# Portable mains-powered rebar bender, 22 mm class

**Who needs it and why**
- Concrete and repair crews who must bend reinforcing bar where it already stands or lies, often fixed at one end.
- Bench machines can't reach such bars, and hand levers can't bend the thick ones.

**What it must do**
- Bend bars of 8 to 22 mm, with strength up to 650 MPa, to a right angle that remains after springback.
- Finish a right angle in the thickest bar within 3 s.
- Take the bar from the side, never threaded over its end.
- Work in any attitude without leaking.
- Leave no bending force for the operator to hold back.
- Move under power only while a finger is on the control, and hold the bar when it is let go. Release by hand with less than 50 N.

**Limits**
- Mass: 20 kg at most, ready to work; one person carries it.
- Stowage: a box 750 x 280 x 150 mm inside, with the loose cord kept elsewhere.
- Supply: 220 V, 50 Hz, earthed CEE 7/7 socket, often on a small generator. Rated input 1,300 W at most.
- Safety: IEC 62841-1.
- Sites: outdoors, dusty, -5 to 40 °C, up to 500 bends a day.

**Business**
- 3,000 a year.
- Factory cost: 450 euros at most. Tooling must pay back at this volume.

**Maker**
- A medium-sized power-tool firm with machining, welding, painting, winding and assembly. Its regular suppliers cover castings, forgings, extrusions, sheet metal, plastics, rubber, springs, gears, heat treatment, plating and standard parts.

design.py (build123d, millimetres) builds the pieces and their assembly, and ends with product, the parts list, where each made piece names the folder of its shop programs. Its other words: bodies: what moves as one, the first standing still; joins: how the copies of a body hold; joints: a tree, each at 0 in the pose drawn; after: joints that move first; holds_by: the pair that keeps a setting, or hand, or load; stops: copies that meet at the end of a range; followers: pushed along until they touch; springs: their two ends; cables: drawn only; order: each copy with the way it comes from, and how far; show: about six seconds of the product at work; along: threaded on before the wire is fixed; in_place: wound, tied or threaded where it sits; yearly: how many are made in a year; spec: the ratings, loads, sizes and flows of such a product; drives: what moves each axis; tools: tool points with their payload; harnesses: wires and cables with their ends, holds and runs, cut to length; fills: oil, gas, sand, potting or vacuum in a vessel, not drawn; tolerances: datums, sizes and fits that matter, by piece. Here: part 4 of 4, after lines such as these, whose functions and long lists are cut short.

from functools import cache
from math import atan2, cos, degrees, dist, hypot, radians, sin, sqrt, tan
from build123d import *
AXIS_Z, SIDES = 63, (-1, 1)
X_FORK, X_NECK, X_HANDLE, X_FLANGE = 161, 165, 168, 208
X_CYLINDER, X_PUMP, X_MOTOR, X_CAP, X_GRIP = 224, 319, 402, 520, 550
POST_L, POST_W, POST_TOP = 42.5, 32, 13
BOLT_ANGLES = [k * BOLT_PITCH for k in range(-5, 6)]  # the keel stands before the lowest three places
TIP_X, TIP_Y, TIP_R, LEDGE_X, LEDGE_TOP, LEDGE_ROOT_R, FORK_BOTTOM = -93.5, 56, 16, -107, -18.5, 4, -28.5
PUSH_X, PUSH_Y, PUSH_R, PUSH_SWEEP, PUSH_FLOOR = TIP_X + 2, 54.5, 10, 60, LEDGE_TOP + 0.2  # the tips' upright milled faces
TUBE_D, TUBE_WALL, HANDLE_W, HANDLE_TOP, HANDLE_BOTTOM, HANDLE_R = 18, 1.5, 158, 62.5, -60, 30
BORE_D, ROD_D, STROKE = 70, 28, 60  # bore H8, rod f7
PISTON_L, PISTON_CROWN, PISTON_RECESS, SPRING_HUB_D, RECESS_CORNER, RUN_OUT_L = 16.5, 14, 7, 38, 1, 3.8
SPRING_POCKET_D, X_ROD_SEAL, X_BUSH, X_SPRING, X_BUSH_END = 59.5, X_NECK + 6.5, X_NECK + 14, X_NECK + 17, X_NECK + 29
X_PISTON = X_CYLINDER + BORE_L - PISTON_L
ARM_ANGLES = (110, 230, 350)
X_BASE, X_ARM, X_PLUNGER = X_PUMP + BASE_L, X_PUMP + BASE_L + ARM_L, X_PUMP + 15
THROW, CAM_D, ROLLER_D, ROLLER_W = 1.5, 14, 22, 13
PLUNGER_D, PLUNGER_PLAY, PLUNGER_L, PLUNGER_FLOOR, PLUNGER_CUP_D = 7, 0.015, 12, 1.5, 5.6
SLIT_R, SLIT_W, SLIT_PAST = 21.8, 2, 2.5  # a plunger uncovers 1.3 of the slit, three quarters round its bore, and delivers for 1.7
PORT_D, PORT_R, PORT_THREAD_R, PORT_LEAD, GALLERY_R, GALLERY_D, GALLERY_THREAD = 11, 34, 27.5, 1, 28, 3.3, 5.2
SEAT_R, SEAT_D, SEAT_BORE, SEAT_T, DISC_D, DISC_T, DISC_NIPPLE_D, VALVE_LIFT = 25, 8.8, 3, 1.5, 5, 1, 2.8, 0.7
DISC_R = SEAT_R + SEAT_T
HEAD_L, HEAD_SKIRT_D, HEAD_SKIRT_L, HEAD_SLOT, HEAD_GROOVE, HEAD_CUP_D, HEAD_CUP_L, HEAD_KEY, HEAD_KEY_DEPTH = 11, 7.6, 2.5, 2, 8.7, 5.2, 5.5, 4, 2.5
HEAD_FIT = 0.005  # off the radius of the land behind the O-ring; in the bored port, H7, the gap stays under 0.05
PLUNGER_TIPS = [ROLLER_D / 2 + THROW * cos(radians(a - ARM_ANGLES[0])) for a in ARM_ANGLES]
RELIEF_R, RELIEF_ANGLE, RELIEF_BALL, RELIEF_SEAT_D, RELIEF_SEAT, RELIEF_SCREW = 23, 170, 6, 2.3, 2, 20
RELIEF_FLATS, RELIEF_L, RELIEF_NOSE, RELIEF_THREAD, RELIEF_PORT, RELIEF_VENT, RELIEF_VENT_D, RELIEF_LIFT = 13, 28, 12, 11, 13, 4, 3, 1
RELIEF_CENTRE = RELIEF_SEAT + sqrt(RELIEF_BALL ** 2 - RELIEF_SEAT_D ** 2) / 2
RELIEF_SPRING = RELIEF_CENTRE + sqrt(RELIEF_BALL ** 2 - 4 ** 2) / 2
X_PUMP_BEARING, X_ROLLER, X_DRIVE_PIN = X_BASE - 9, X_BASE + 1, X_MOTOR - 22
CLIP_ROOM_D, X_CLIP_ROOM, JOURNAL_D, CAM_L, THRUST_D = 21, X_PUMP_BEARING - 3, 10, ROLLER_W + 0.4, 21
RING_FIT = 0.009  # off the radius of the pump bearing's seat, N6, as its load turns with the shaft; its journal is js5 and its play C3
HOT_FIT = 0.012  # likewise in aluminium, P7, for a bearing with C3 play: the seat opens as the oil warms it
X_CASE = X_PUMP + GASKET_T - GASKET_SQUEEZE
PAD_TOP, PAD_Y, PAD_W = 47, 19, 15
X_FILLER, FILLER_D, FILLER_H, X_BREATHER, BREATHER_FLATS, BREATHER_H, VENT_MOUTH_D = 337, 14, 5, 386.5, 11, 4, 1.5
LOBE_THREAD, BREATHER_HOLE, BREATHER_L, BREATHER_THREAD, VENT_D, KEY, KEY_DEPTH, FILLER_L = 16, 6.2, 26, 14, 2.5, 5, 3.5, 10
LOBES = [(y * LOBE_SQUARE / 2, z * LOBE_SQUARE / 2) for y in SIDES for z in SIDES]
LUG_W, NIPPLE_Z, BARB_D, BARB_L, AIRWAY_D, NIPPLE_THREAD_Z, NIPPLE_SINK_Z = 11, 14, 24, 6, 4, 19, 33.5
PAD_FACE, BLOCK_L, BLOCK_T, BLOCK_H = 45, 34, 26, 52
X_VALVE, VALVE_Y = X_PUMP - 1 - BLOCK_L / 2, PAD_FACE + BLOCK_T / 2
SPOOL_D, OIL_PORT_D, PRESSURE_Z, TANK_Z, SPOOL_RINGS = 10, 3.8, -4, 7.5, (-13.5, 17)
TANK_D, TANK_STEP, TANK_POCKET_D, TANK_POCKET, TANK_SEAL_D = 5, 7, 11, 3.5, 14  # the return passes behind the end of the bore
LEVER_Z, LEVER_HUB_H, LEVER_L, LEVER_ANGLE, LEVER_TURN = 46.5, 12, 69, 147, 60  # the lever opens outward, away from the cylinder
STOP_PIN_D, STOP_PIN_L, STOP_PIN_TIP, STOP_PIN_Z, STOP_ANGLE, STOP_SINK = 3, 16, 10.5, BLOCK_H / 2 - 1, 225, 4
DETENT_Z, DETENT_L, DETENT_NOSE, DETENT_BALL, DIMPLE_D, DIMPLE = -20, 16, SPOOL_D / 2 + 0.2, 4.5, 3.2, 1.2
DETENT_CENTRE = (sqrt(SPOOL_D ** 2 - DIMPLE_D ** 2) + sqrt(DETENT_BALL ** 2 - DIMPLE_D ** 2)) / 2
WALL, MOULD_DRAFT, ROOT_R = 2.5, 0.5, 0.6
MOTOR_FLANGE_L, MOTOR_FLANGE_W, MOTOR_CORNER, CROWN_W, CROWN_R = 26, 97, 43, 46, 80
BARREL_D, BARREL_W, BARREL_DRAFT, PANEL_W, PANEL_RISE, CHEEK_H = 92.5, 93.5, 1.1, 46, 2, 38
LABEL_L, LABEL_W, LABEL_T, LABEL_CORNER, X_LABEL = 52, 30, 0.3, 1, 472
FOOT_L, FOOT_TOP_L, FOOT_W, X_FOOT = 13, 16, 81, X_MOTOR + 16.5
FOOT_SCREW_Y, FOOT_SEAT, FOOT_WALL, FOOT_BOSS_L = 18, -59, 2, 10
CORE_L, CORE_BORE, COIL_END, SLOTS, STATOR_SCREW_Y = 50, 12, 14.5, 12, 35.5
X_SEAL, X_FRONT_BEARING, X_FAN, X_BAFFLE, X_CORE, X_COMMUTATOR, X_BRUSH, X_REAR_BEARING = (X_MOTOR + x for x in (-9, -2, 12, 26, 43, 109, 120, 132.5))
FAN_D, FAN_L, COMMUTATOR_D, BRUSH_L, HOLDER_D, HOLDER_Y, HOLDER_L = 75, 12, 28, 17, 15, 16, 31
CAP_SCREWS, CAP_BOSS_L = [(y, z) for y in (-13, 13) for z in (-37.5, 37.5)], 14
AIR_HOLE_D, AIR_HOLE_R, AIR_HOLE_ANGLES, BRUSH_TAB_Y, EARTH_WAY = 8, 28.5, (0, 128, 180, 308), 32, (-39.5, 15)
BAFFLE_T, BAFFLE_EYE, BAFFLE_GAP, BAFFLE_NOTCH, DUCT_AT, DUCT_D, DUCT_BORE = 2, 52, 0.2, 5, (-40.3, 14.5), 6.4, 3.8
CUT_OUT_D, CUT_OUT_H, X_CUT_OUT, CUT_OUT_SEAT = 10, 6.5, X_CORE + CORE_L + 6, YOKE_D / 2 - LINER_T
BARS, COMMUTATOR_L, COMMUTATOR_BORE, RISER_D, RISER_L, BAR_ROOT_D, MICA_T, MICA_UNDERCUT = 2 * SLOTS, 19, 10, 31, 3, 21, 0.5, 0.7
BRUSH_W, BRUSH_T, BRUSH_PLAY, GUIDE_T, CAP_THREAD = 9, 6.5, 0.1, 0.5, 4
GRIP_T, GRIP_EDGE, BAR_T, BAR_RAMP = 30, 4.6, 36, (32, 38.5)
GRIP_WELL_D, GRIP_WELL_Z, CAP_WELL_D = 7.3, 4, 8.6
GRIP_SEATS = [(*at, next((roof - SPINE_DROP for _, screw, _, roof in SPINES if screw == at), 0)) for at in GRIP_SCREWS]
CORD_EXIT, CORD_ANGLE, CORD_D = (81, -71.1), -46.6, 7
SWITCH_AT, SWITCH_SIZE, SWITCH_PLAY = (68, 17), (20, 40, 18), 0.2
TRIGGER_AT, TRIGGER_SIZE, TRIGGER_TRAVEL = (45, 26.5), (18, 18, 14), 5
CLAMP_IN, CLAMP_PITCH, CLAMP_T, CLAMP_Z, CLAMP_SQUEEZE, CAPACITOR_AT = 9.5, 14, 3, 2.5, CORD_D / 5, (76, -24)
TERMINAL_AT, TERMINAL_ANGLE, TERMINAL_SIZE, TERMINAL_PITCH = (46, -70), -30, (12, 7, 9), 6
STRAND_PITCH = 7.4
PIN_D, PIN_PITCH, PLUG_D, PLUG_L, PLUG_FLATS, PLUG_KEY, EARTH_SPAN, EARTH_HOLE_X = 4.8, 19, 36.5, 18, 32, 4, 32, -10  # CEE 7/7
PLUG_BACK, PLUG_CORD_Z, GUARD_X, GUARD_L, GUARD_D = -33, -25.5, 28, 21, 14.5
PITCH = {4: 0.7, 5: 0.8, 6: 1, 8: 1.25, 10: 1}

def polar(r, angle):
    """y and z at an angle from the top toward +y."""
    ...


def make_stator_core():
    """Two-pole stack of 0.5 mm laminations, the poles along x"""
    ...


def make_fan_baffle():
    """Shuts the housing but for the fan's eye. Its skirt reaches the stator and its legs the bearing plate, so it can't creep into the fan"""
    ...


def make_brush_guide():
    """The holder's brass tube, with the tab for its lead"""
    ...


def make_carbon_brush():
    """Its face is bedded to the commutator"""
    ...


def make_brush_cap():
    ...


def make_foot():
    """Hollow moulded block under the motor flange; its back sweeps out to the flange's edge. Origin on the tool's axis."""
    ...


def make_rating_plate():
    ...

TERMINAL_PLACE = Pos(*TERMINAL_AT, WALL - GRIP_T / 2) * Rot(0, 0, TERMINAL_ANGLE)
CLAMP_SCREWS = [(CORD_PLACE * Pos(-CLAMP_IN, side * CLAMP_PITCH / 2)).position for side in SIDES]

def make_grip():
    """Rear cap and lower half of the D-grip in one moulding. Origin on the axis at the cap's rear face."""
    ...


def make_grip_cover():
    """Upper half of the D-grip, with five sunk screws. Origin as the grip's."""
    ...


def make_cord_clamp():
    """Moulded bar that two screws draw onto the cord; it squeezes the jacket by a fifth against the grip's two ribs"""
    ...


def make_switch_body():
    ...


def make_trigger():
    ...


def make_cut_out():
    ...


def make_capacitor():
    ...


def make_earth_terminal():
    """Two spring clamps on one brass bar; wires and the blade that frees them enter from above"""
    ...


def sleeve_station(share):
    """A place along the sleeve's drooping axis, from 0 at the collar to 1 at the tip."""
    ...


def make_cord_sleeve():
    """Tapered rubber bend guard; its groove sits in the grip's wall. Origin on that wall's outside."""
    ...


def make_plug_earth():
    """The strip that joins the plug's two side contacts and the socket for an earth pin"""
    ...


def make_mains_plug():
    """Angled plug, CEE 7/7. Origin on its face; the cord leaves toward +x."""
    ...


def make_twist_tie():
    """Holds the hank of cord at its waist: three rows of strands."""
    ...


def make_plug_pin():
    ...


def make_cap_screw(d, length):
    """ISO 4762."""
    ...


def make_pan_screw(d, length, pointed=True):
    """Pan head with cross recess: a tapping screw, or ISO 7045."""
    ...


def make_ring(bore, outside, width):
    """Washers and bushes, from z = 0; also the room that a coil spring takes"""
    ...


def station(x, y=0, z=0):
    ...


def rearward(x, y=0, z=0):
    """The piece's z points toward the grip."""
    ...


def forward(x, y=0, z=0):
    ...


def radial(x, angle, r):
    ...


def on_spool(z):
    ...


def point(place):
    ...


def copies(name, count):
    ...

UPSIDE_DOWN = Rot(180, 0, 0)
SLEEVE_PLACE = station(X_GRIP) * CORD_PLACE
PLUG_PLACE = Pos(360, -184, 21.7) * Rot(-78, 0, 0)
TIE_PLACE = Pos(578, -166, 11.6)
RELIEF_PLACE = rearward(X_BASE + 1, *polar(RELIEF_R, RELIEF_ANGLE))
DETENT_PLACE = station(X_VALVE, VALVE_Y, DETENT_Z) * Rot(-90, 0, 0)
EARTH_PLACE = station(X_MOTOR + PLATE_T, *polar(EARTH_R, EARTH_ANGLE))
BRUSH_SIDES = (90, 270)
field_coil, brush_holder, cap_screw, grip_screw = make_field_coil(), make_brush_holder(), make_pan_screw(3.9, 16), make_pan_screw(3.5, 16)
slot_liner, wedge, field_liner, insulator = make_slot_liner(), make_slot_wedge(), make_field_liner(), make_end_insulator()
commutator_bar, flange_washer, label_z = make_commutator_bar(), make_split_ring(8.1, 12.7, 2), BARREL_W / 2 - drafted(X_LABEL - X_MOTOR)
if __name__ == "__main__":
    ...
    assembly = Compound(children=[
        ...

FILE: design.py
        *[rearward(X_MOTOR + MOTOR_FLANGE_L, y, z) * make_ring(5.3, 10, 1) for y, z in LOBES],  # Motor washer
        *[rearward(X_MOTOR + MOTOR_FLANGE_L + 1, y, z) * make_cap_screw(5, 40) for y, z in LOBES],  # Motor screw
        rearward(X_CORE) * make_stator_core(),  # Stator core-1
        *[rearward(X_CORE + CORE_L / 2) * Rot(0, 0, a) * Rot(over, 0, 0) * field_liner for a in (0, 180) for over in (0, 180)],  # Field liner
        *[rearward(X_CORE) * Rot(0, 0, a) * field_coil for a in (0, 180)],  # Field coil
        radial(X_CUT_OUT, 180, CUT_OUT_SEAT) * make_cut_out(),  # Cut-out-1
        *[forward(X_CORE, side * STATOR_SCREW_Y) * make_pan_screw(3.9, 65) for side in SIDES],  # Stator screw
        rearward(X_BAFFLE) * make_fan_baffle(),  # Fan baffle-1
        *[radial(X_BRUSH, a, HOLDER_Y) * brush_holder for a in BRUSH_SIDES],  # Brush holder
        *[radial(X_BRUSH, a, HOLDER_Y) * make_brush_guide() for a in BRUSH_SIDES],  # Brush guide
        *[radial(X_BRUSH, a, COMMUTATOR_D / 2) * make_carbon_brush() for a in BRUSH_SIDES],  # Carbon brush
        *[radial(X_BRUSH, a, COMMUTATOR_D / 2 + BRUSH_L) * make_ring(5, 6, 13) for a in BRUSH_SIDES],  # Brush spring
        *[radial(X_BRUSH, a, HOLDER_Y + HOLDER_L) * make_brush_cap() for a in BRUSH_SIDES],  # Brush cap
        station(X_FOOT) * make_foot(),  # Foot-1
        *[station(X_FOOT, side * FOOT_SCREW_Y, FOOT_SEAT) * UPSIDE_DOWN * cap_screw for side in SIDES],  # Foot screw
        station(X_LABEL, 0, label_z) * Rot(0, BARREL_DRAFT, 0) * make_rating_plate(),  # Rating plate-1

        station(X_GRIP) * make_grip(),  # Grip-1
        *[rearward(X_CAP + CAP_BOSS_L + WALL, y, z) * cap_screw for y, z in CAP_SCREWS],  # Rear cap screw
        station(X_GRIP) * make_grip_cover(),  # Grip cover-1
        *[station(X_GRIP + x, y, z + GRIP_WELL_Z) * grip_screw for x, y, z in GRIP_SEATS],  # Grip screw
        station(X_GRIP) * Pos(*SWITCH_AT) * make_switch_body(),  # Switch-1
        station(X_GRIP) * Pos(*TRIGGER_AT) * make_trigger(),  # Trigger-1
        station(X_GRIP) * Pos(*CAPACITOR_AT, WALL - GRIP_T / 2) * make_capacitor(),  # Capacitor-1
        station(X_GRIP) * TERMINAL_PLACE * make_earth_terminal(),  # Earth terminal-1
        SLEEVE_PLACE * make_cord_sleeve(),  # Cord sleeve-1
        SLEEVE_PLACE * Pos(-CLAMP_IN, 0, CLAMP_Z) * Rot(0, 0, 90) * make_cord_clamp(),  # Cord clamp-1
        *[station(X_GRIP, 0, CLAMP_Z + CLAMP_T) * Pos(at) * make_pan_screw(2.9, 13) for at in CLAMP_SCREWS],  # Clamp screw
        PLUG_PLACE * make_mains_plug(),  # Mains plug-1
        *[PLUG_PLACE * Pos(0, side * PIN_PITCH / 2, 0) * make_plug_pin() for side in SIDES],  # Plug pin
        PLUG_PLACE * make_plug_earth(),  # Plug earth-1
        TIE_PLACE * make_twist_tie(),  # Twist tie-1
    ])

AHEAD, BEHIND, ABOVE, BELOW, FAR, NEAR = [-1, 0, 0], [1, 0, 0], [0, 0, 1], [0, 0, -1], [0, 1, 0], [0, -1, 0]
OUTWARD = [[0, *polar(1, a)] for a in ARM_ANGLES]
PLUNGER_SPRINGS = ["Pressed plunger spring-1", *copies("Plunger spring", 2)]
RETURN_SPRINGS = ["Return spring-1", "Inner return spring-1"]
PUMPS = (1, 2, 3)
LOCKED_SCREWS = (("Handle screw", 2, "Hook frame-1"), ("Block screw", 4, "Cylinder-1"), ("Motor screw", 4, "Pump case-1"), ("Pump head", 3, "Cylinder-1"),
                 ("Tie screw", 3, "Cylinder-1"), ("Partition screw", 3, "Cylinder-1"))
ALLOY, NYLON = "alloy steel 42CrMo4", "PA6-GF30 V0"
TRIGGER_SWITCH = "trigger switch, two-pole, 250 V 10 A, spring return"
MAINS_PLUG = "moulded angled mains plug CEE 7/7, 16 A 250 V"
COMMUTATOR, BRUSH_HOLDER = "moulded commutator, 24 bars, 28x10x19", "cartridge brush holder 15x31, brass in bakelite"
DETENT = "ball spring plunger M8x16, ball 4.5, 36 to 60 N"
AMPS, RELIEF_BAR, REBAR_D = 5.5, 210, 22
ARMATURE_INSULATION, WEDGES = copies("End insulator", 2) + copies("Slot liner", SLOTS), copies("Slot wedge", SLOTS)
SLEEVE_TIP = SLEEVE_PLACE * sleeve_station(0.94)
X_COIL_END, TERMINAL_Y = X_CORE + CORE_L + COIL_END - 0.5, SWITCH_AT[1] - SWITCH_SIZE[1] / 2
CUT_OUT_LEADS = [station(X_CUT_OUT + CUT_OUT_D / 2 - 0.2, side * 1.5, -CUT_OUT_SEAT - 2) for side in SIDES]
WIRE_WAY = [(62, -65), (49, -65), (32, -55), (23, -43)]  # along the near arm of the grip
EARTH_LOOP = [(70.5, -51, 2), (78, -49, 5), (83.5, -55.5, 8.5), (78, -63, 10.3)]  # slack, so that the earth is the last to part
EARTH_ENTRIES = [point(station(X_GRIP) * TERMINAL_PLACE * Pos(side * TERMINAL_PITCH / 2, 0, TERMINAL_SIZE[2])) for side in SIDES]
# The cord lies in a hank beside the grip. Eight strands cross in its tie; between them, the free length and the way of each loop
STRANDS = [TIE_PLACE * Pos(0, y * STRAND_PITCH, z * STRAND_PITCH * sin(radians(60))) * Rot(0, 0, angle) * Rot(0, dip, 0)
           for y, z, angle, dip in ((-0.75, -1, -14, 0), (1.25, 0, 6, 0), (0.25, -1, -18, 0), (0.25, 0, 3, 0), (1.25, -1, -10, 0),
                                    (0.75, 1, 3, -20), (-0.75, 0, 6, 0), (-0.25, 1, 6, -14))]
LOOPS = [[257, [681, -130, 27], [670, -135, 9], [637, -123, 4], [595, -98, 4], [568, -103, 4], [550, -131, 5], [554, -160, 4]],
         [254, [626, -187, 4], [667, -191, 4], [691, -175, 5], [676, -152, 9], [624, -153, 12]],
         [245, [528, -166, 8], [483, -169, 4], [471, -153, 5], [503, -131, 6], [542, -141, 4]],
         [222, [622, -183, 6], [653, -191, 11], [669, -180, 11], [660, -159, 10], [622, -160, 12]],
         [235, [534, -165, 12], [497, -163, 11], [480, -144, 12], [502, -128, 12], [544, -138, 11]],
         [195, [615, -166, 12], [643, -159, 20], [651, -147, 34], [632, -147, 46], [602, -157, 32]],
         [168, [552, -157, 18], [525, -157, 19], [511, -172, 10], [525, -185, 4], [551, -181, 6]],
         [192, [613, -170, 16], [643, -166, 20], [657, -158, 34], [630, -161, 43], [601, -166, 30]],
         [172]]
HANK = [item for k, loop in enumerate(LOOPS) for item in (f"strand {k}" if k else "tip", *loop)] + ["plug"]


def made(folder, material, finish, **more):
    return {"folder": folder, "material": material, "finish": finish, **more}


def bought(name, material, finish, **more):
    return {"bought": name, "material": material, "finish": finish, **more}


def thread(male, d, pitch, start, end):
    return {"male": male, "d": d, "pitch": pitch, "from": list(start), "to": list(end)}


def heading(place):
    return [round(v, 3) for v in place.x_axis.direction]


def in_grip(x, y, z):
    return point(station(X_GRIP + x, y, z))


def put(names, way=None, travel=30):
    step = {"put": [names] if isinstance(names, str) else names}
    return step | {"from": way, "travel": travel} if way else step


product = {
    "name": "Portable electro-hydraulic rebar bender, 22 mm",
    "yearly": 3000,

    "pieces": {
        "Cylinder": made("cylinder", ALLOY, "#c4c4c6 satin nickel steel", threads=[
            thread(False, 10, 1, *[(x - X_CYLINDER, *polar(RELIEF_R, RELIEF_ANGLE)) for x in (X_BASE, X_BASE - RELIEF_PORT)]),
            *[thread(False, 10, 1, *[(X_PLUNGER - X_CYLINDER, *polar(r, a)) for r in (PORT_R, PORT_THREAD_R)]) for a in ARM_ANGLES]]),
        "Hook frame": made("hook_frame", ALLOY, "#aaaaac satin nickel steel"),
        "Flange washer": bought("spring lock washer DIN 7980 M8", "spring steel", "blackened steel"),
        "Flange screw": {"bought": "ISO4762 M8x30", "finish": "blackened steel"},
        "Flange O-ring": {"bought": "ORING 73x2", "material": "rubber NBR"},
        "Wiper": bought("rod wiper seal 28x36x4", "rubber PU", "black rubber"),
        "Rod seal": bought("U-cup rod seal 28x36x5.7", "rubber PU", "blue rubber"),
        "Rod bush": bought("bronze bush 28x32x15, bore E7", "bronze CuSn12", "bronze"),
        "Piston": made("piston", ALLOY, "steel"),
        "Piston rod": made("piston_rod", ALLOY, "chrome"),
        "Piston O-ring": {"bought": "ORING 62x2.62", "material": "rubber NBR"},
        "Piston seal": bought("low-friction piston seal, glide ring 70x62.5x3.2, 250 bar", "rubber PU", "blue rubber"),
        "Guide ring": bought("split piston guide ring 70x66.9x4, fabric-reinforced", "phenolic laminate", "brown plastic", flexible=True),
        "Return spring": made("return_spring", "spring steel", "blackened steel"),
        "Inner return spring": made("inner_return_spring", "spring steel", "blackened steel"),
        "Fork": made("fork", ALLOY, "#aaaaac satin nickel steel"),
        "Fork washer": bought("spring lock washer DIN 7980 M5", "spring steel", "blackened steel"),
        "Fork screw": {"bought": "ISO4762 M5x30", "finish": "blackened steel"},
        "Post sleeve": made("post_sleeve", ALLOY, "#aaaaac satin nickel steel"),
        "Post washer": bought("spring lock washer DIN 7980 M5", "spring steel", "blackened steel"),
        "Post screw": {"bought": "ISO4762 M5x12", "finish": "blackened steel"},
        "Loop handle": made("loop_handle", "mild steel S235", "black paint"),
        "Handle bracket": made("handle_bracket", "structural steel S355", "black paint"),
        "Handle screw": {"bought": "ISO7380 M6x12", "finish": "blackened steel"},
        "Tube plug": bought("ribbed tube end plug 18", "LDPE", "black plastic"),

        "Eccentric shaft": made("eccentric_shaft", "case-hardening steel 16MnCr5", "steel"),
        "Drive pin": bought("hardened dowel pin ISO 8734 4x14", "bearing steel 100Cr6", "steel"),
        "Needle bearing": bought("needle roller bearing RNA 4900, 14x22x13", "bearing steel 100Cr6", "steel", grams=16.5),
        "Thrust washer": made("thrust_washer", "steel C45", "steel"),
        "Pump bearing inner ring": {"bought": "BEARING 6000", "radial_play": "C3"},
        "Pump bearing outer ring": {"bought": "BEARING 6000", "radial_play": "C3"},
        "Circlip": bought("circlip DIN 471 10x1", "spring steel", "blackened steel", flexible=True),
        "Plunger": made("plunger", "bearing steel 100Cr6", "steel"),
        "Pressed plunger spring": made("pressed_plunger_spring", "spring steel", "steel"),
        "Plunger spring": made("plunger_spring", "spring steel", "steel"),
        "Valve seat": made("valve_seat", "bearing steel 100Cr6", "steel"),
        "Delivery valve": made("delivery_valve", "bearing steel 100Cr6", "steel"),
        "Valve spring": made("valve_spring", "spring steel", "steel"),
        "Pump head": made("pump_head", "steel C45", "steel", threads=[thread(True, 10, 1, (0, 0, HEAD_GROOVE - 1), (0, 0, HEAD_SKIRT_L))]),
        "Head O-ring": bought("O-ring 8.5x1.5, NBR 90 Shore A", "rubber NBR", "black rubber"),
        "Gallery plug": {"bought": "ISO4026 M4x4"},
        "Magnet": {"bought": "MAGNET 12x5"},
        "Relief body": made("relief_body", "case-hardening steel 16MnCr5", "steel", threads=[thread(True, 10, 1, (0, 0, -2), (0, 0, -RELIEF_NOSE))]),
        "Relief washer": bought("sealing washer DIN 7603 10x13.5x1", "copper", "copper"),
        "Relief ball": {"bought": "BALL 6"},
        "Relief spring": made("relief_spring", "spring steel", "steel"),
        "Relief screw": {"bought": "ISO4026 M8x12"},
        "Relief lock nut": {"bought": "ISO4035 M8"},

        "Case gasket": made("case_gasket", "vulcanised fibre", "dark grey plastic"),
        "Case dowel": bought("hardened dowel pin ISO 8734 4x14", "bearing steel 100Cr6", "steel"),
        "Partition": made("partition", "PA6-GF30", "black plastic"),
        "Partition screw": {"bought": "ISO7045 M4x6"},
        "Pump case": made("pump_case", "aluminium 6063-T6", "#bdb9aa anodised aluminium", threads=[
            thread(False, 10, 1, *[(X_FILLER - X_CASE, PAD_Y, z) for z in (PAD_TOP, PAD_TOP - FILLER_L - 1)])]),
        "Bladder nipple": made("bladder_nipple", "aluminium 6061-T6", "aluminium", threads=[
            thread(False, 6, 1, (0, PAD_Y, NIPPLE_SINK_Z), (0, PAD_Y, NIPPLE_THREAD_Z))]),
        "Bladder": made("bladder", "rubber NBR", "black rubber"),
        "Bladder clamp": bought("crimp ring clamp 27", "stainless steel 304", "stainless steel", flexible=True),
        "Breather screw": made("breather_screw", "brass C360", "brass", threads=[
            thread(True, 6, 1, (0, 0, BREATHER_THREAD - BREATHER_L), (0, 0, -BREATHER_L))]),
        "Filler plug": made("filler_plug", "free-cutting steel 11SMnPb30", "blackened steel", threads=[thread(True, 10, 1, (0, 0, -2), (0, 0, -FILLER_L))]),
        "Breather washer": bought("bonded seal M6, sealing washer 10x1 with NBR lip", "steel DC01", "zinc steel"),
        "Plug washer": bought("sealing washer DIN 7603 10x13.5x1", "copper", "copper"),
        "Bearing plate": made("bearing_plate", "aluminium 6061-T6", "aluminium"),
        "Plate O-ring": {"bought": "ORING 72.5x2", "material": "rubber NBR"},
        "Shaft guard": made("shaft_guard", "aluminium 6061-T6", "aluminium"),
        "Shaft seal": bought("radial shaft lip seal 12x22x6", "rubber FKM", "brown rubber"),
        "Tie washer": bought("bonded seal M5, sealing washer 9x1 with NBR lip", "steel DC01", "zinc steel"),
        "Tie screw": {"bought": "ISO4762 M5x70", "finish": "blackened steel"},
        "Earth washer": bought("serrated lock washer DIN 6798 M4", "spring steel", "zinc steel"),
        "Earth screw": {"bought": "ISO7045 M4x6"},

        "Valve block": made("valve_block", "steel C45", "zinc steel"),
        "Block screw": {"bought": "ISO4762 M5x25", "finish": "blackened steel"},
        "Port O-ring": {"bought": "ORING 5x1.5", "material": "rubber NBR"},
        "Tank O-ring": {"bought": "ORING 11x1.5", "material": "rubber NBR"},
        "Valve spool": made("valve_spool", ALLOY, "chrome"),
        "Spool O-ring": {"bought": "ORING 7.5x1.5", "material": "rubber NBR"},
        "Stop pin": bought("hardened dowel pin ISO 8734 3x16", "bearing steel 100Cr6", "steel"),
        "Spool clip": {"bought": "DIN6799 8"},
        "Detent": bought(DETENT, "free-cutting steel 11SMnPb30", "blackened steel", threads=[thread(True, 8, PITCH[8], (0, 0, DETENT_L), (0, 0, 0))]),
        "Detent ball": bought(DETENT, "bearing steel 100Cr6", "steel"),
        "Detent lock nut": {"bought": "ISO4035 M8"},
        "Hub washer": bought("spring lock washer DIN 7980 M8", "spring steel", "blackened steel"),
        "Release lever": made("release_lever", "free-cutting steel 11SMnPb30", "chrome"),
        "Lever washer": bought("spring lock washer DIN 127 M6", "spring steel", "blackened steel"),
        "Dome nut": {"bought": "DIN1587 M6", "finish": "chrome"},

        "Armature shaft": made("armature_shaft", ALLOY, "steel"),
        "Armature core": made("armature_core", "electrical steel M400-50A", "steel"),
        "Slot liner": bought("slot liner, DMD insulating paper 0.2, class F", "PET", "white plastic", flexible=True),
        "Slot wedge": bought("slot wedge, insulating strip 0.8", "vulcanised fibre", "#a8432f plastic"),
        "End insulator": made("end_insulator", NYLON, "white plastic"),
        "Armature winding": made("armature_winding", "copper winding", "copper"),
        "Commutator": bought(COMMUTATOR, "bakelite", "dark brown plastic"),
        "Commutator bar": bought(COMMUTATOR, "copper", "copper"),
        "Fan": made("fan", "PA6-GF30", "white plastic"),
        "Front bearing inner ring": {"bought": "BEARING 6001", "radial_play": "C3"},
        "Front bearing outer ring": {"bought": "BEARING 6001", "radial_play": "C3"},
        "Rear bearing inner ring": {"bought": "BEARING 608"},
        "Rear bearing outer ring": {"bought": "BEARING 608"},
        "Bearing cup": made("bearing_cup", "free-cutting steel 11SMnPb30", "steel"),
        "Wave washer": bought("wave spring washer for bearing 608", "spring steel", "blackened steel", flexible=True),
        "Motor housing": made("motor_housing", NYLON, "#ee3f62 plastic"),
        "Motor washer": {"bought": "ISO7089 M5"},
        "Motor screw": {"bought": "ISO4762 M5x40", "finish": "blackened steel"},
        "Stator core": made("stator_core", "electrical steel M400-50A", "steel"),
        "Field liner": bought("field coil liner, DMD insulating paper 0.2, class F", "PET", "white plastic", flexible=True),
        "Field coil": made("field_coil", "copper winding", "copper"),
        "Cut-out": bought("thermal and overcurrent cut-out, 140 C, 250 V 10 A, insulated, with leads", "PBT-GF30 V0", "white plastic", grams=3),
        "Stator screw": {"bought": "TAPPING 3.9x65"},
        "Fan baffle": made("fan_baffle", NYLON, "black plastic"),
        "Brush holder": bought(BRUSH_HOLDER, "bakelite", "black plastic", threads=[thread(False, 12, 1, (0, 0, HOLDER_L), (0, 0, HOLDER_L - CAP_THREAD))]),
        "Brush guide": bought(BRUSH_HOLDER, "brass C260", "brass"),
        "Carbon brush": bought("carbon brush 6.5x9x17 with pigtail", "graphite", "dark grey plastic"),
        "Brush spring": bought("brush spring 0.5x6, 26 free", "spring steel", "steel", grams=0.4),
        "Brush cap": bought("brush cap M12x1", "bakelite", "black plastic", threads=[thread(True, 12, 1, (0, 0, 0), (0, 0, -3))]),
        "Foot": made("foot", "PA6-GF30", "#22222c plastic"),
        "Foot screw": {"bought": "TAPPING 3.9x16", "finish": "blackened steel"},
        "Rating plate": made("rating_plate", "PET", "#dcdcdc plastic"),

        "Grip": made("grip", NYLON, "black plastic"),
        "Rear cap screw": {"bought": "TAPPING 3.9x16", "finish": "blackened steel"},
        "Grip cover": made("grip_cover", NYLON, "black plastic"),
        "Grip screw": {"bought": "TAPPING 3.5x16", "finish": "blackened steel"},
        "Switch": bought(TRIGGER_SWITCH, NYLON, "black plastic", grams=28),
        "Trigger": bought(TRIGGER_SWITCH, NYLON, "black plastic", grams=5),
        "Capacitor": bought("suppression capacitor X2 0.22 uF 275 V with leads", "PBT-GF30 V0", "yellow plastic", grams=3),
        "Earth terminal": bought("earth terminal block, two spring clamps, 2.5 mm2", "PA66", "green plastic", grams=3),
        "Cord sleeve": bought("cord guard sleeve, grommet for 7 mm cord", "rubber CR", "black rubber"),
        "Cord clamp": made("cord_clamp", NYLON, "black plastic"),
        "Clamp screw": {"bought": "TAPPING 2.9x13"},
        "Mains plug": bought(MAINS_PLUG, "PVC", "black plastic", grams=42),
        "Twist tie": bought("twist tie, coated wire", "PVC", "black plastic", flexible=True),
        "Plug pin": bought(MAINS_PLUG, "brass C360", "chrome"),
        "Plug earth": bought(MAINS_PLUG, "brass C260", "chrome"),
    },
    "bodies": {
        "frame": ["Cylinder-1"],
        "ram": ["Piston-1", "Piston rod-1", "Piston O-ring-1", "Piston seal-1", "Guide ring-1", "Fork-1", "Fork washer-1", "Fork screw-1"],
        "rotor": ["Armature shaft-1", "Armature core-1", *ARMATURE_INSULATION, *WEDGES, "Armature winding-1", "Commutator-1",
                  *copies("Commutator bar", BARS), "Fan-1", "Front bearing inner ring-1", "Rear bearing inner ring-1", "Eccentric shaft-1",
                  "Drive pin-1", "Thrust washer-1", "Pump bearing inner ring-1", "Circlip-1"],
        "roller": ["Needle bearing-1"],
        **{f"plunger {k}": [f"Plunger-{k}"] for k in PUMPS},
        **{f"delivery valve {k}": [f"Delivery valve-{k}"] for k in PUMPS},
        "relief ball": ["Relief ball-1"],
        "lever": ["Valve spool-1", *copies("Spool O-ring", 2), "Stop pin-1", "Spool clip-1", "Hub washer-1", "Release lever-1", "Lever washer-1", "Dome nut-1"],
        "detent ball": ["Detent ball-1"],
        "trigger": ["Trigger-1"],
    },
    "joins": [
        ["Rod bush-1", "Hook frame-1", "press"], ["Wiper-1", "Hook frame-1", "press"], ["Piston rod-1", "Piston-1", "press"],
        ["Handle bracket-1", "Loop handle-1", "weld"],  # MAG, at both legs
        *[[plug, "Loop handle-1", "press"] for plug in copies("Tube plug", 2)],
        *[[plug, "Cylinder-1", "glue"] for plug in copies("Gallery plug", 3)],  # anaerobic thread sealant
        ["Drive pin-1", "Eccentric shaft-1", "press"], ["Case dowel-1", "Cylinder-1", "press"],
        ["Pump bearing inner ring-1", "Eccentric shaft-1", "press"], ["Pump bearing outer ring-1", "Cylinder-1", "press"],
        *[[magnet, "Cylinder-1", "magnet"] for magnet in copies("Magnet", 2)],
        ["Bladder clamp-1", "Bladder-1", "crimp"], ["Bladder-1", "Bladder nipple-1", "press"],
        ["Breather screw-1", "Bladder nipple-1", "glue"],  # thread sealant keeps the oil from the air side
        ["Shaft seal-1", "Bearing plate-1", "press"], ["Stop pin-1", "Valve spool-1", "press"],
        *[[f"{name}-1", "Armature shaft-1", "press"] for name in ("Armature core", "Commutator", "Fan", "Rear bearing inner ring")],
        ["Front bearing outer ring-1", "Bearing plate-1", "press"],
        ["Motor housing-1", "Bearing cup-1", "overmould"],
        *[[liner, name, "glue"] for liner in ARMATURE_INSULATION for name in ("Armature core-1", "Armature winding-1")],  # varnish
        *[[name, "Armature winding-1", "glue"] for name in WEDGES],  # varnish
        *[[f"Field liner-{k + 1}", name, "glue"] for k in range(4) for name in ("Stator core-1", f"Field coil-{k // 2 + 1}")],  # varnish
        ["Cut-out-1", "Field coil-1", "glue"],  # laced to the coil's head and varnished with it
        ["Fan baffle-1", "Motor housing-1", "press"],
        *[[holder, "Motor housing-1", "glue"] for holder in copies("Brush holder", 2)],  # epoxy
        *[[screw, seat, "glue"] for name, count, seat in LOCKED_SCREWS for screw in copies(name, count)],  # medium thread locker
        ["Rating plate-1", "Motor housing-1", "glue"], ["Capacitor-1", "Grip-1", "glue"], ["Earth terminal-1", "Grip-1", "glue"],
        ["Cord sleeve-1", "Grip-1", "clamp"],
    ],
    "joints": [
        {"name": "ram", "type": "slide", "on": "frame", "moves": "ram", "at": point(station(X_PISTON)), "axis": AHEAD, "range": [0, STROKE]},
        {"name": "rotor", "type": "hinge", "on": "frame", "moves": "rotor", "at": point(station(X_FRONT_BEARING + 4)), "axis": BEHIND},
        {"name": "roller", "type": "hinge", "on": "rotor", "moves": "roller", "at": point(radial(X_PLUNGER, ARM_ANGLES[0], THROW)), "axis": BEHIND},
        *[{"name": f"plunger {k}", "type": "slide", "on": "frame", "moves": f"plunger {k}", "at": point(radial(X_PLUNGER, a, SLIT_R)), "axis": out,
           "range": [ROLLER_D / 2 - THROW - tip, ROLLER_D / 2 + THROW - tip]} for k, a, out, tip in zip(PUMPS, ARM_ANGLES, OUTWARD, PLUNGER_TIPS)],
        *[{"name": f"delivery valve {k}", "type": "slide", "on": "frame", "moves": f"delivery valve {k}", "at": point(radial(X_PLUNGER, a, DISC_R)),
           "axis": out, "range": [0, VALVE_LIFT], "holds_by": "load"} for k, a, out in zip(PUMPS, ARM_ANGLES, OUTWARD)],
        {"name": "relief", "type": "slide", "on": "frame", "moves": "relief ball", "at": point(RELIEF_PLACE * Pos(0, 0, RELIEF_CENTRE)),
         "axis": BEHIND, "range": [0, RELIEF_LIFT], "holds_by": "load"},
        {"name": "release", "type": "hinge", "on": "frame", "moves": "lever", "at": point(on_spool(0)), "axis": BELOW, "range": [0, LEVER_TURN],
         "holds_by": ["Detent ball-1", "Valve spool-1"]},  # 0.5 N m at shut, with the O-rings' drag
        {"name": "detent", "type": "slide", "on": "frame", "moves": "detent ball", "at": point(DETENT_PLACE * Pos(0, 0, DETENT_CENTRE)), "axis": FAR,
         "range": [0, (SPOOL_D + DETENT_BALL) / 2 - DETENT_CENTRE]},
        {"name": "trigger", "type": "slide", "on": "frame", "moves": "trigger", "at": point(station(X_GRIP) * Pos(*TRIGGER_AT)), "axis": BEHIND,
         "range": [0, TRIGGER_TRAVEL], "holds_by": "hand"},
    ],
    "stops": [
        {"joint": "ram", "at": 0, "between": ["Piston-1", "Cylinder-1"]},
        {"joint": "ram", "at": STROKE, "between": ["Piston-1", "Hook frame-1"]},
        *[{"joint": f"delivery valve {k}", "at": 0, "between": [f"Delivery valve-{k}", f"Valve seat-{k}"]} for k in PUMPS],
        *[{"joint": f"delivery valve {k}", "at": VALVE_LIFT, "between": [f"Delivery valve-{k}", f"Pump head-{k}"]} for k in PUMPS],
        {"joint": "relief", "at": 0, "between": ["Relief ball-1", "Relief body-1"]},
        *[{"joint": "release", "at": at, "between": ["Stop pin-1", "Valve block-1"]} for at in (0, LEVER_TURN)],
        {"joint": "trigger", "at": TRIGGER_TRAVEL, "between": ["Trigger-1", "Switch-1"]},
    ],
    "followers": [*[{"joint": f"plunger {k}", "between": [f"Plunger-{k}", "Needle bearing-1"], "toward": -1} for k in PUMPS],
                  {"joint": "detent", "between": ["Detent ball-1", "Valve spool-1"], "toward": -1}],
    "springs": [
        *[{"copy": name, "from": ["frame", point(station(X_SPRING))], "to": ["ram", point(station(X_PISTON + PISTON_RECESS))]} for name in RETURN_SPRINGS],
        *[{"copy": name, "from": [f"plunger {k}", point(radial(X_PLUNGER, a, tip + PLUNGER_FLOOR))],
           "to": ["frame", point(radial(X_PLUNGER, a, SEAT_R))]} for k, a, tip, name in zip(PUMPS, ARM_ANGLES, PLUNGER_TIPS, PLUNGER_SPRINGS)],
        *[{"copy": f"Valve spring-{k}", "from": [f"delivery valve {k}", point(radial(X_PLUNGER, a, DISC_R + DISC_T))],
           "to": ["frame", point(radial(X_PLUNGER, a, DISC_R + HEAD_CUP_L))]} for k, a in zip(PUMPS, ARM_ANGLES)],
        {"copy": "Relief spring-1", "from": ["relief ball", point(RELIEF_PLACE * Pos(0, 0, RELIEF_SPRING))],
         "to": ["frame", point(RELIEF_PLACE * Pos(0, 0, RELIEF_SCREW))]},
    ],
    "drives": [
        # 188 bar (210 at the relief valve) on the 70 mm bore, less springs and seals. The pump gives 0.196 cm3 a turn of the rotor, and so
        # takes the motor's rated torque at that force. The speed is that at full force, less 7% for leakage and the oil's give;
        # the series motor makes the idle approach at 16 mm/s.
        # The brake is the oil that the delivery valves and the shut release valve trap
        {"joint": "ram", "by": ["Cylinder-1", "Piston-1"], "rated": 70000, "peak": 80000, "speed": 9.5, "brake": True},
        # 1150 W in, 780 W out at 12,000 rpm
        {"joint": "rotor", "by": ["Stator core-1", "Armature core-1"], "rated": 0.62, "peak": 1.5, "speed": 72000, "brake": False},
    ],
    "tools": [{"on": "Fork-1", "at": point(station(X_FORK + PUSH_X, TIP_Y)), "payload_kg": 3}],  # a metre of 22 mm bar
    # Supply: mains, 220 V 50 Hz, 5.5 A, fused at 16 A in the socket's circuit, by the cord to the two-pole trigger switch.
    # The cord's earth ends at a terminal in the grip; a lead goes on to the bearing plate, and the tie screws to cylinder and head.
    # Motor: switch, cut-out, lower field coil, far brush, armature, near brush, upper field coil, switch. The capacitor lies across the switch's output.
    "harnesses": [
        {"name": "Mains cord", "after": "Mains plug-1",
         "ends": {"plug": {"on": "Mains plug-1", "by": "mould", "at": point(PLUG_PLACE * Pos(GUARD_X + GUARD_L, 0, PLUG_CORD_Z)), "out": heading(PLUG_PLACE)},
                  "strip": {"by": "strip", "at": point(SLEEVE_PLACE * Pos(-CLAMP_IN - 4, 0, 0)), "along": heading(SLEEVE_PLACE)},
                  "line": {"on": "Switch-1", "by": "ferrule", "at": in_grip(70, TERMINAL_Y, 5), "out": NEAR, "row": BEHIND, "pitch": 6},
                  "pe": {"on": "Earth terminal-1", "by": "ferrule", "at": EARTH_ENTRIES[1], "out": ABOVE}},
         "holds": {"tip": {"by": "Cord sleeve-1", "at": point(SLEEVE_TIP), "along": heading(SLEEVE_TIP)},
                   "clamp": {"by": "Cord clamp-1", "at": point(SLEEVE_PLACE * Pos(2 - CLAMP_IN, 0, 0)), "along": heading(SLEEVE_PLACE),
                             "after": "Cord clamp-1"},
                   **{f"strand {k + 1}": {"by": "Twist tie-1", "at": point(at), "along": heading(at), "after": "Twist tie-1"} for k, at in enumerate(STRANDS)}},
         "runs": [HANK, ["tip", 71, "clamp", 6, "strip"],
                  {"via": ["strip", 55, in_grip(71, -51, 3), in_grip(68.5, -40, 5), in_grip(70, -22, 5), "line"], "dressed": True},
                  {"via": ["strip", 72, *[in_grip(*at) for at in EARTH_LOOP], in_grip(*WIRE_WAY[0], 8.5), "pe"], "dressed": True}],
         "cables": [{"kind": "3x1.0 rubber cable", "d": CORD_D, "from": "plug", "to": "strip",
                     "cores": [["L", "1", "1", "brown", AMPS], ["N", "2", "2", "blue", AMPS], ["PE", "3", "3", "green-yellow", 0]]}],
         "wires": [["L", "strip.1", "line.1", "1.0 mm2 brown", AMPS], ["N", "strip.2", "line.2", "1.0 mm2 blue", AMPS],
                   ["PE", "strip.3", "pe.1", "1.0 mm2 green-yellow"]]},
        # Its ring is screwed down first; its ferrule is fed through the baffle's duct and the back wall,
        # drawn taut as the housing goes on, and fixed there with silicone
        {"name": "Earth lead", "after": "Earth washer-1",
         "ends": {"plate": {"on": "Earth screw-1", "by": "ring M4", "at": point(EARTH_PLACE), "out": [0, *polar(1, -27)], "row": BEHIND},
                  "grip": {"on": "Earth terminal-1", "by": "ferrule", "at": EARTH_ENTRIES[0], "out": ABOVE, "after": "Earth terminal-1"}},
         "holds": {"wall": {"by": "glue", "on": "Motor housing-1", "at": point(station(X_CAP, *EARTH_WAY)), "along": BEHIND, "after": "@housing"}},
         "runs": [{"via": ["plate", 121, *[point(station(x, *DUCT_AT)) for x in (X_FAN - 3, X_BAFFLE, X_CORE)], "wall"], "dressed": True},
                  {"via": ["wall", 98, in_grip(-7, -38, -3), in_grip(4, -38, -3), in_grip(*WIRE_WAY[3], -2), in_grip(*WIRE_WAY[2], 6), "grip"],
                   "dressed": True}],
         "wires": [["PE", "plate.1", "grip.1", "1.0 mm2 green-yellow"]]},
        *[{"name": f"Field lead {k}", "after": "Switch-1",
           "ends": {"load": {"on": "Switch-1", "by": "ferrule", "at": in_grip(terminal, TERMINAL_Y, -1), "out": NEAR},
                    "coil": {"on": name, "by": "lead", "at": point(end), "out": BEHIND}},
           "runs": [{"via": ["load", length, in_grip(69, -30, z + 7), in_grip(71, -51, z), *[in_grip(*at, z) for at in WIRE_WAY],
                             in_grip(4, -34, z + 4), in_grip(-6, -31, z + 4), in_grip(-10, -27, side * 10), in_grip(-12, -12, side * 22),
                             in_grip(-22, 0, side * way), point(station(X_CAP - WALL, 0, side * AIR_HOLE_R)), "coil"],
                     "dressed": True}],
           "wires": [[f"U{k}", "load.1", "coil.1", f"0.75 mm2 {colour}", AMPS]]}
          for k, side, terminal, z, way, length, colour, name, end in (
              (1, -1, 66, -10, 29, 206, "red", "Cut-out-1", CUT_OUT_LEADS[0]),
              (2, 1, 72, -7, 27, 207, "black", "Field coil-2", station(X_COIL_END, 0, AIR_HOLE_R)))],
        {"name": "Cut-out lead", "after": "Cut-out-1",
         "ends": {"cut-out": {"on": "Cut-out-1", "by": "lead", "at": point(CUT_OUT_LEADS[1]), "out": BEHIND},
                  "coil": {"on": "Field coil-1", "by": "lead", "at": point(station(X_COIL_END, *polar(AIR_HOLE_R, 150))), "out": BEHIND}},
         "runs": [["cut-out", 30, "coil"]],
         "wires": [["F1", "cut-out.1", "coil.1", "0.75 mm2 red", AMPS]]},  # spliced to the coil's start under its lacing
        *[{"name": f"Brush lead {k}", "after": "@stator",
           "ends": {"coil": {"on": f"Field coil-{k}", "by": "lead", "at": point(station(X_COIL_END, *polar(AIR_HOLE_R, angle))), "out": BEHIND},
                    "brush": {"on": f"Brush guide-{k}", "by": "solder", "at": point(station(X_BRUSH + HOLDER_D / 2, side * BRUSH_TAB_Y)), "out": BEHIND}},
           "runs": [["coil", 49, point(station(X_BRUSH + 8, *polar(AIR_HOLE_R, angle))), "brush"]],
           "wires": [[f"A{k}", "coil.1", "brush.1", "0.75 mm2 white", AMPS]]} for k, side, angle in ((1, 1, 128), (2, -1, 308))],
        {"name": "Capacitor leads", "after": "Capacitor-1",
         "ends": {"can": {"on": "Capacitor-1", "by": "lead", "at": in_grip(CAPACITOR_AT[0], CAPACITOR_AT[1] + 9, -7), "out": FAR, "row": BEHIND, "pitch": 10},
                  "load": {"on": "Switch-1", "by": "spring", "at": in_grip(SWITCH_AT[0] + 3, TERMINAL_Y, -7), "out": NEAR, "row": BEHIND, "pitch": 10}},
         "runs": [["can", 13, "load"]],
         "wires": [["U1", "can.1", "load.1", "AWG22 red", 0.1], ["U2", "can.2", "load.2", "AWG22 black", 0.1]]},
    ],
    "order": [
        put("Cylinder-1"), put(copies("Gallery plug", 3), BEHIND), put("Case dowel-1", BEHIND, 40),
        {"group": "eccentric", "steps": [
            put("Eccentric shaft-1"), put("Drive pin-1", [0, *polar(1, ARM_ANGLES[0] - 90)]), put("Needle bearing-1", AHEAD, 35),
            put("Thrust washer-1", AHEAD), put(["Pump bearing inner ring-1", "Pump bearing outer ring-1"], AHEAD), put("Circlip-1", AHEAD, 10)]},
        put("@eccentric", BEHIND, 40),  # a drift with two prongs reaches past roller and counterweight to the bearing's outer ring
        *[step for k, out, spring in zip(PUMPS, OUTWARD, PLUNGER_SPRINGS) for step in (
            put(f"Plunger-{k}", out, 40), put(spring, out, 40), put(f"Valve seat-{k}", out),
            {"group": f"pump head {k}", "steps": [  # grease keeps spring and valve in the head
                put(f"Pump head-{k}"), *[put(f"{name}-{k}", [-v for v in out], 15) for name in ("Head O-ring", "Valve spring", "Delivery valve")]]},
            put(f"@pump head {k}", out))],
        put(copies("Magnet", 2), BEHIND),
        {"group": "relief valve", "steps": [
            put("Relief body-1"), put("Relief ball-1", BEHIND), put("Relief spring-1", BEHIND), put("Relief screw-1", BEHIND),
            put("Relief lock nut-1", BEHIND), put("Relief washer-1", AHEAD)]},
        put("@relief valve", BEHIND, 70), put("Partition-1", BEHIND, 50), put(copies("Partition screw", 3), BEHIND, 50), put("Case gasket-1", BEHIND, 70),
        {"group": "air bag", "steps": [put("Bladder-1"), put("Bladder clamp-1", BEHIND), put("Bladder nipple-1", BEHIND)]},
        {"group": "case", "steps": [
            put("Pump case-1"), {"put": ["@air bag"], "path": [[0, 0, -3.3], [80, 0, 0]]}, put("Breather washer-1", ABOVE), put("Breather screw-1", ABOVE)]},
        put("@case", BEHIND, 80),
        {"group": "plate", "steps": [
            put("Bearing plate-1"), put("Shaft guard-1", BEHIND, 65), put("Shaft seal-1", BEHIND),
            put(["Front bearing inner ring-1", "Front bearing outer ring-1"], BEHIND), put("Plate O-ring-1", AHEAD)]},
        put("@plate", BEHIND, 60), put(copies("Tie washer", 3), BEHIND), put(copies("Tie screw", 3), BEHIND, 80),
        {"group": "piston", "steps": [
            put("Piston-1"), put("Guide ring-1", AHEAD), put("Piston O-ring-1", BEHIND), put("Piston seal-1", BEHIND), put("Piston rod-1", AHEAD)]},
        put("@piston", AHEAD, 90), *[put(name, AHEAD, 170) for name in RETURN_SPRINGS],
        {"group": "head", "steps": [
            put("Hook frame-1"), put("Rod bush-1", BEHIND, 60), put("Rod seal-1", BEHIND, 60), put("Wiper-1", AHEAD), put("Flange O-ring-1", BEHIND)]},
        put("@head", AHEAD, 100),  # a hand press holds it against the springs until two screws are in
        *[put(copies(name, len(BOLT_ANGLES)), AHEAD, 35) for name in ("Flange washer", "Flange screw")],
        {"group": "spool", "steps": [
            put("Valve spool-1"), put("Stop pin-1", heading(Rot(0, 0, STOP_ANGLE))),
            put("Spool O-ring-2", BELOW, 60), put("Spool O-ring-1", BELOW)]},
        {"group": "release valve", "steps": [
            put("Valve block-1"), put("@spool", ABOVE, 60), put("Spool clip-1", heading(Rot(0, 0, LEVER_ANGLE + 180))),
            put(["Detent-1", "Detent ball-1"], FAR), put("Detent lock nut-1", FAR), put("Hub washer-1", ABOVE),
            put("Release lever-1", ABOVE), put("Lever washer-1", ABOVE), put("Dome nut-1", ABOVE), put(["Port O-ring-1", "Tank O-ring-1"], NEAR)]},
        put("@release valve", FAR), put(copies("Block screw", 4), FAR, 35),
        {"group": "handle", "steps": [put("Loop handle-1"), put("Handle bracket-1", BELOW, 45), put(copies("Tube plug", 2), BELOW)]},
        {"put": ["@handle"], "path": [[0, 0, -11], [-200, 0, 0]]}, put(copies("Handle screw", 2), BELOW),
        {"put": ["Fork-1"], "path": [[-30, 0, 0], [0, 0, 60]]}, put("Fork washer-1", ABOVE), put("Fork screw-1", ABOVE, 35),
        put("Post sleeve-1", ABOVE, 50), put("Post washer-1", ABOVE), put("Post screw-1", ABOVE),
        put("Earth washer-1", BEHIND), put("Earth screw-1", BEHIND),
        {"group": "armature", "steps": [
            put("Armature shaft-1"), *[put(name, BEHIND, 110) for name in ("End insulator-1", "Armature core-1", "End insulator-2")],
            put(copies("Slot liner", SLOTS), BEHIND, 60), put(WEDGES, BEHIND, 60),  # the wedges are driven in after winding
            put(["Commutator-1", *copies("Commutator bar", BARS)], BEHIND, 40),
            {"put": ["Armature winding-1"], "in_place": "wound"}, put("Fan-1", AHEAD, 60),
            put(["Rear bearing inner ring-1", "Rear bearing outer ring-1"], BEHIND)]},
        put("@armature", BEHIND, 45),  # pushed in by hand, and turned until its slot takes the drive pin
        {"group": "stator", "steps": [
            put("Stator core-1"), put(copies("Field liner", 4), BEHIND, 60), {"put": copies("Field coil", 2), "in_place": "wound"},
            put("Cut-out-1", BELOW)]},
        {"group": "housing", "steps": [
            put("Bearing cup-1"), put("Motor housing-1", BEHIND, 150),  # the housing is moulded over the cup
            put("Wave washer-1", AHEAD, 150),
            put(["Brush holder-1", "Brush guide-1"], FAR, 40), put(["Brush holder-2", "Brush guide-2"], NEAR, 40), put("@stator", AHEAD, 120),
            put(copies("Stator screw", 2), AHEAD, 120), put("Fan baffle-1", AHEAD, 50), put("Foot-1", BELOW), put(copies("Foot screw", 2), BELOW, 35)]},
        put("@housing", BEHIND, 160), put(copies("Motor washer", 4), BEHIND), put(copies("Motor screw", 4), BEHIND, 45),
        *[put(f"{name}-{k}", way, 45) for k, way in ((1, FAR), (2, NEAR)) for name in ("Carbon brush", "Brush spring", "Brush cap")],
        put("Grip-1", BEHIND, 45), put(copies("Rear cap screw", 4), BEHIND, 40),
        put(["Switch-1", "Trigger-1"], ABOVE), put("Capacitor-1", ABOVE), put("Earth terminal-1", ABOVE), put("Cord sleeve-1", ABOVE),
        put(["Mains plug-1", *copies("Plug pin", 2), "Plug earth-1"], ABOVE), put("Cord clamp-1", ABOVE), put(copies("Clamp screw", 2), ABOVE),
        put("Grip cover-1", ABOVE, 50), put(copies("Grip screw", 5), ABOVE), put("Rating plate-1", ABOVE),
        put("Plug washer-1", ABOVE), put("Filler plug-1", ABOVE),  # once the ram is bled, and the oil filled with the ram out
        {"put": ["Twist tie-1"], "in_place": "tied"},
    ],
    "show": [
        {"move": {"trigger": TRIGGER_TRAVEL}, "seconds": 0.4},
        {"move": {"rotor": 1440, "roller": -1440, "ram": STROKE}, "seconds": 4, "steady": True},
        {"move": {"trigger": 0}, "seconds": 0.3},
        {"move": {"release": LEVER_TURN}, "seconds": 0.6},
        {"move": {"ram": 0}, "seconds": 3.5},
        {"move": {"release": 0}, "seconds": 0.5},
    ],
    "tolerances": {"Pump head": {"features": [{"at": [PORT_D / 2 - HEAD_FIT, 0, HEAD_GROOVE + 1.5], "size": "h7", "ra": 0.8}]},
                   "Cylinder": {"features": [{"at": [X_PUMP_BEARING + 4 - X_CYLINDER, 0, 13 - RING_FIT], "size": [-0.006, 0.007], "ra": 0.8}]},  # 26 N6
                   "Eccentric shaft": {"features": [{"at": [JOURNAL_D / 2, 0, X_PUMP_BEARING + 4 - X_ROLLER], "size": "js5"}]},
                   "Bearing plate": {"features": [{"at": [14 - HOT_FIT, 0, X_FRONT_BEARING + 4 - X_MOTOR], "size": [-0.011, 0.01]}]}},  # 28 P7
    "fills": [{"in": "Pump case-1", "of": "mineral oil", "litres": 0.2}, {"in": "Cylinder-1", "of": "mineral oil", "litres": 0.2}],  # ISO VG46
    "spec": {
        "grams": 15700,  # with oil
        "size": [680, 320, 135],  # as it lies with its cord and plug
        "volts": 220, "watts": 1150, "rpm": 12000, "use": "held, outdoor",
        "mates": [["Mains plug-1", "CEE 7/7"]],
        "work": [{"drive": "ram", "by": "fluid", "out": "ram", "travel": STROKE, "newtons": 60000, "rated": 70000}],
        "loads": [{"on": "Hook frame-1", "newtons": 70000, "way": AHEAD, "at": point(station(POST_L, 0, LEDGE_TOP + REBAR_D / 2))},
                  {"on": "Fork-1", "newtons": 70000, "way": BEHIND, "at": point(station(X_FORK + PUSH_X, 0, LEDGE_TOP + REBAR_D / 2))},
                  {"on": "Loop handle-1", "newtons": 300, "way": ABOVE, "at": point(station(X_HANDLE, 0, HANDLE_TOP))},
                  {"in": "Cylinder-1", "bar": RELIEF_BAR}, {"joint": "release", "newtons": 150}],
        "flows": [{"of": "oil", "bar": RELIEF_BAR, "in": point(station(X_VALVE, PAD_FACE - 3, PRESSURE_Z)),
                   "out": point(station(X_VALVE + TANK_STEP, PAD_FACE - 3, TANK_Z)), "open": {"release": LEVER_TURN}, "shut": {"release": 0}, "bore": 3}],
    },
}
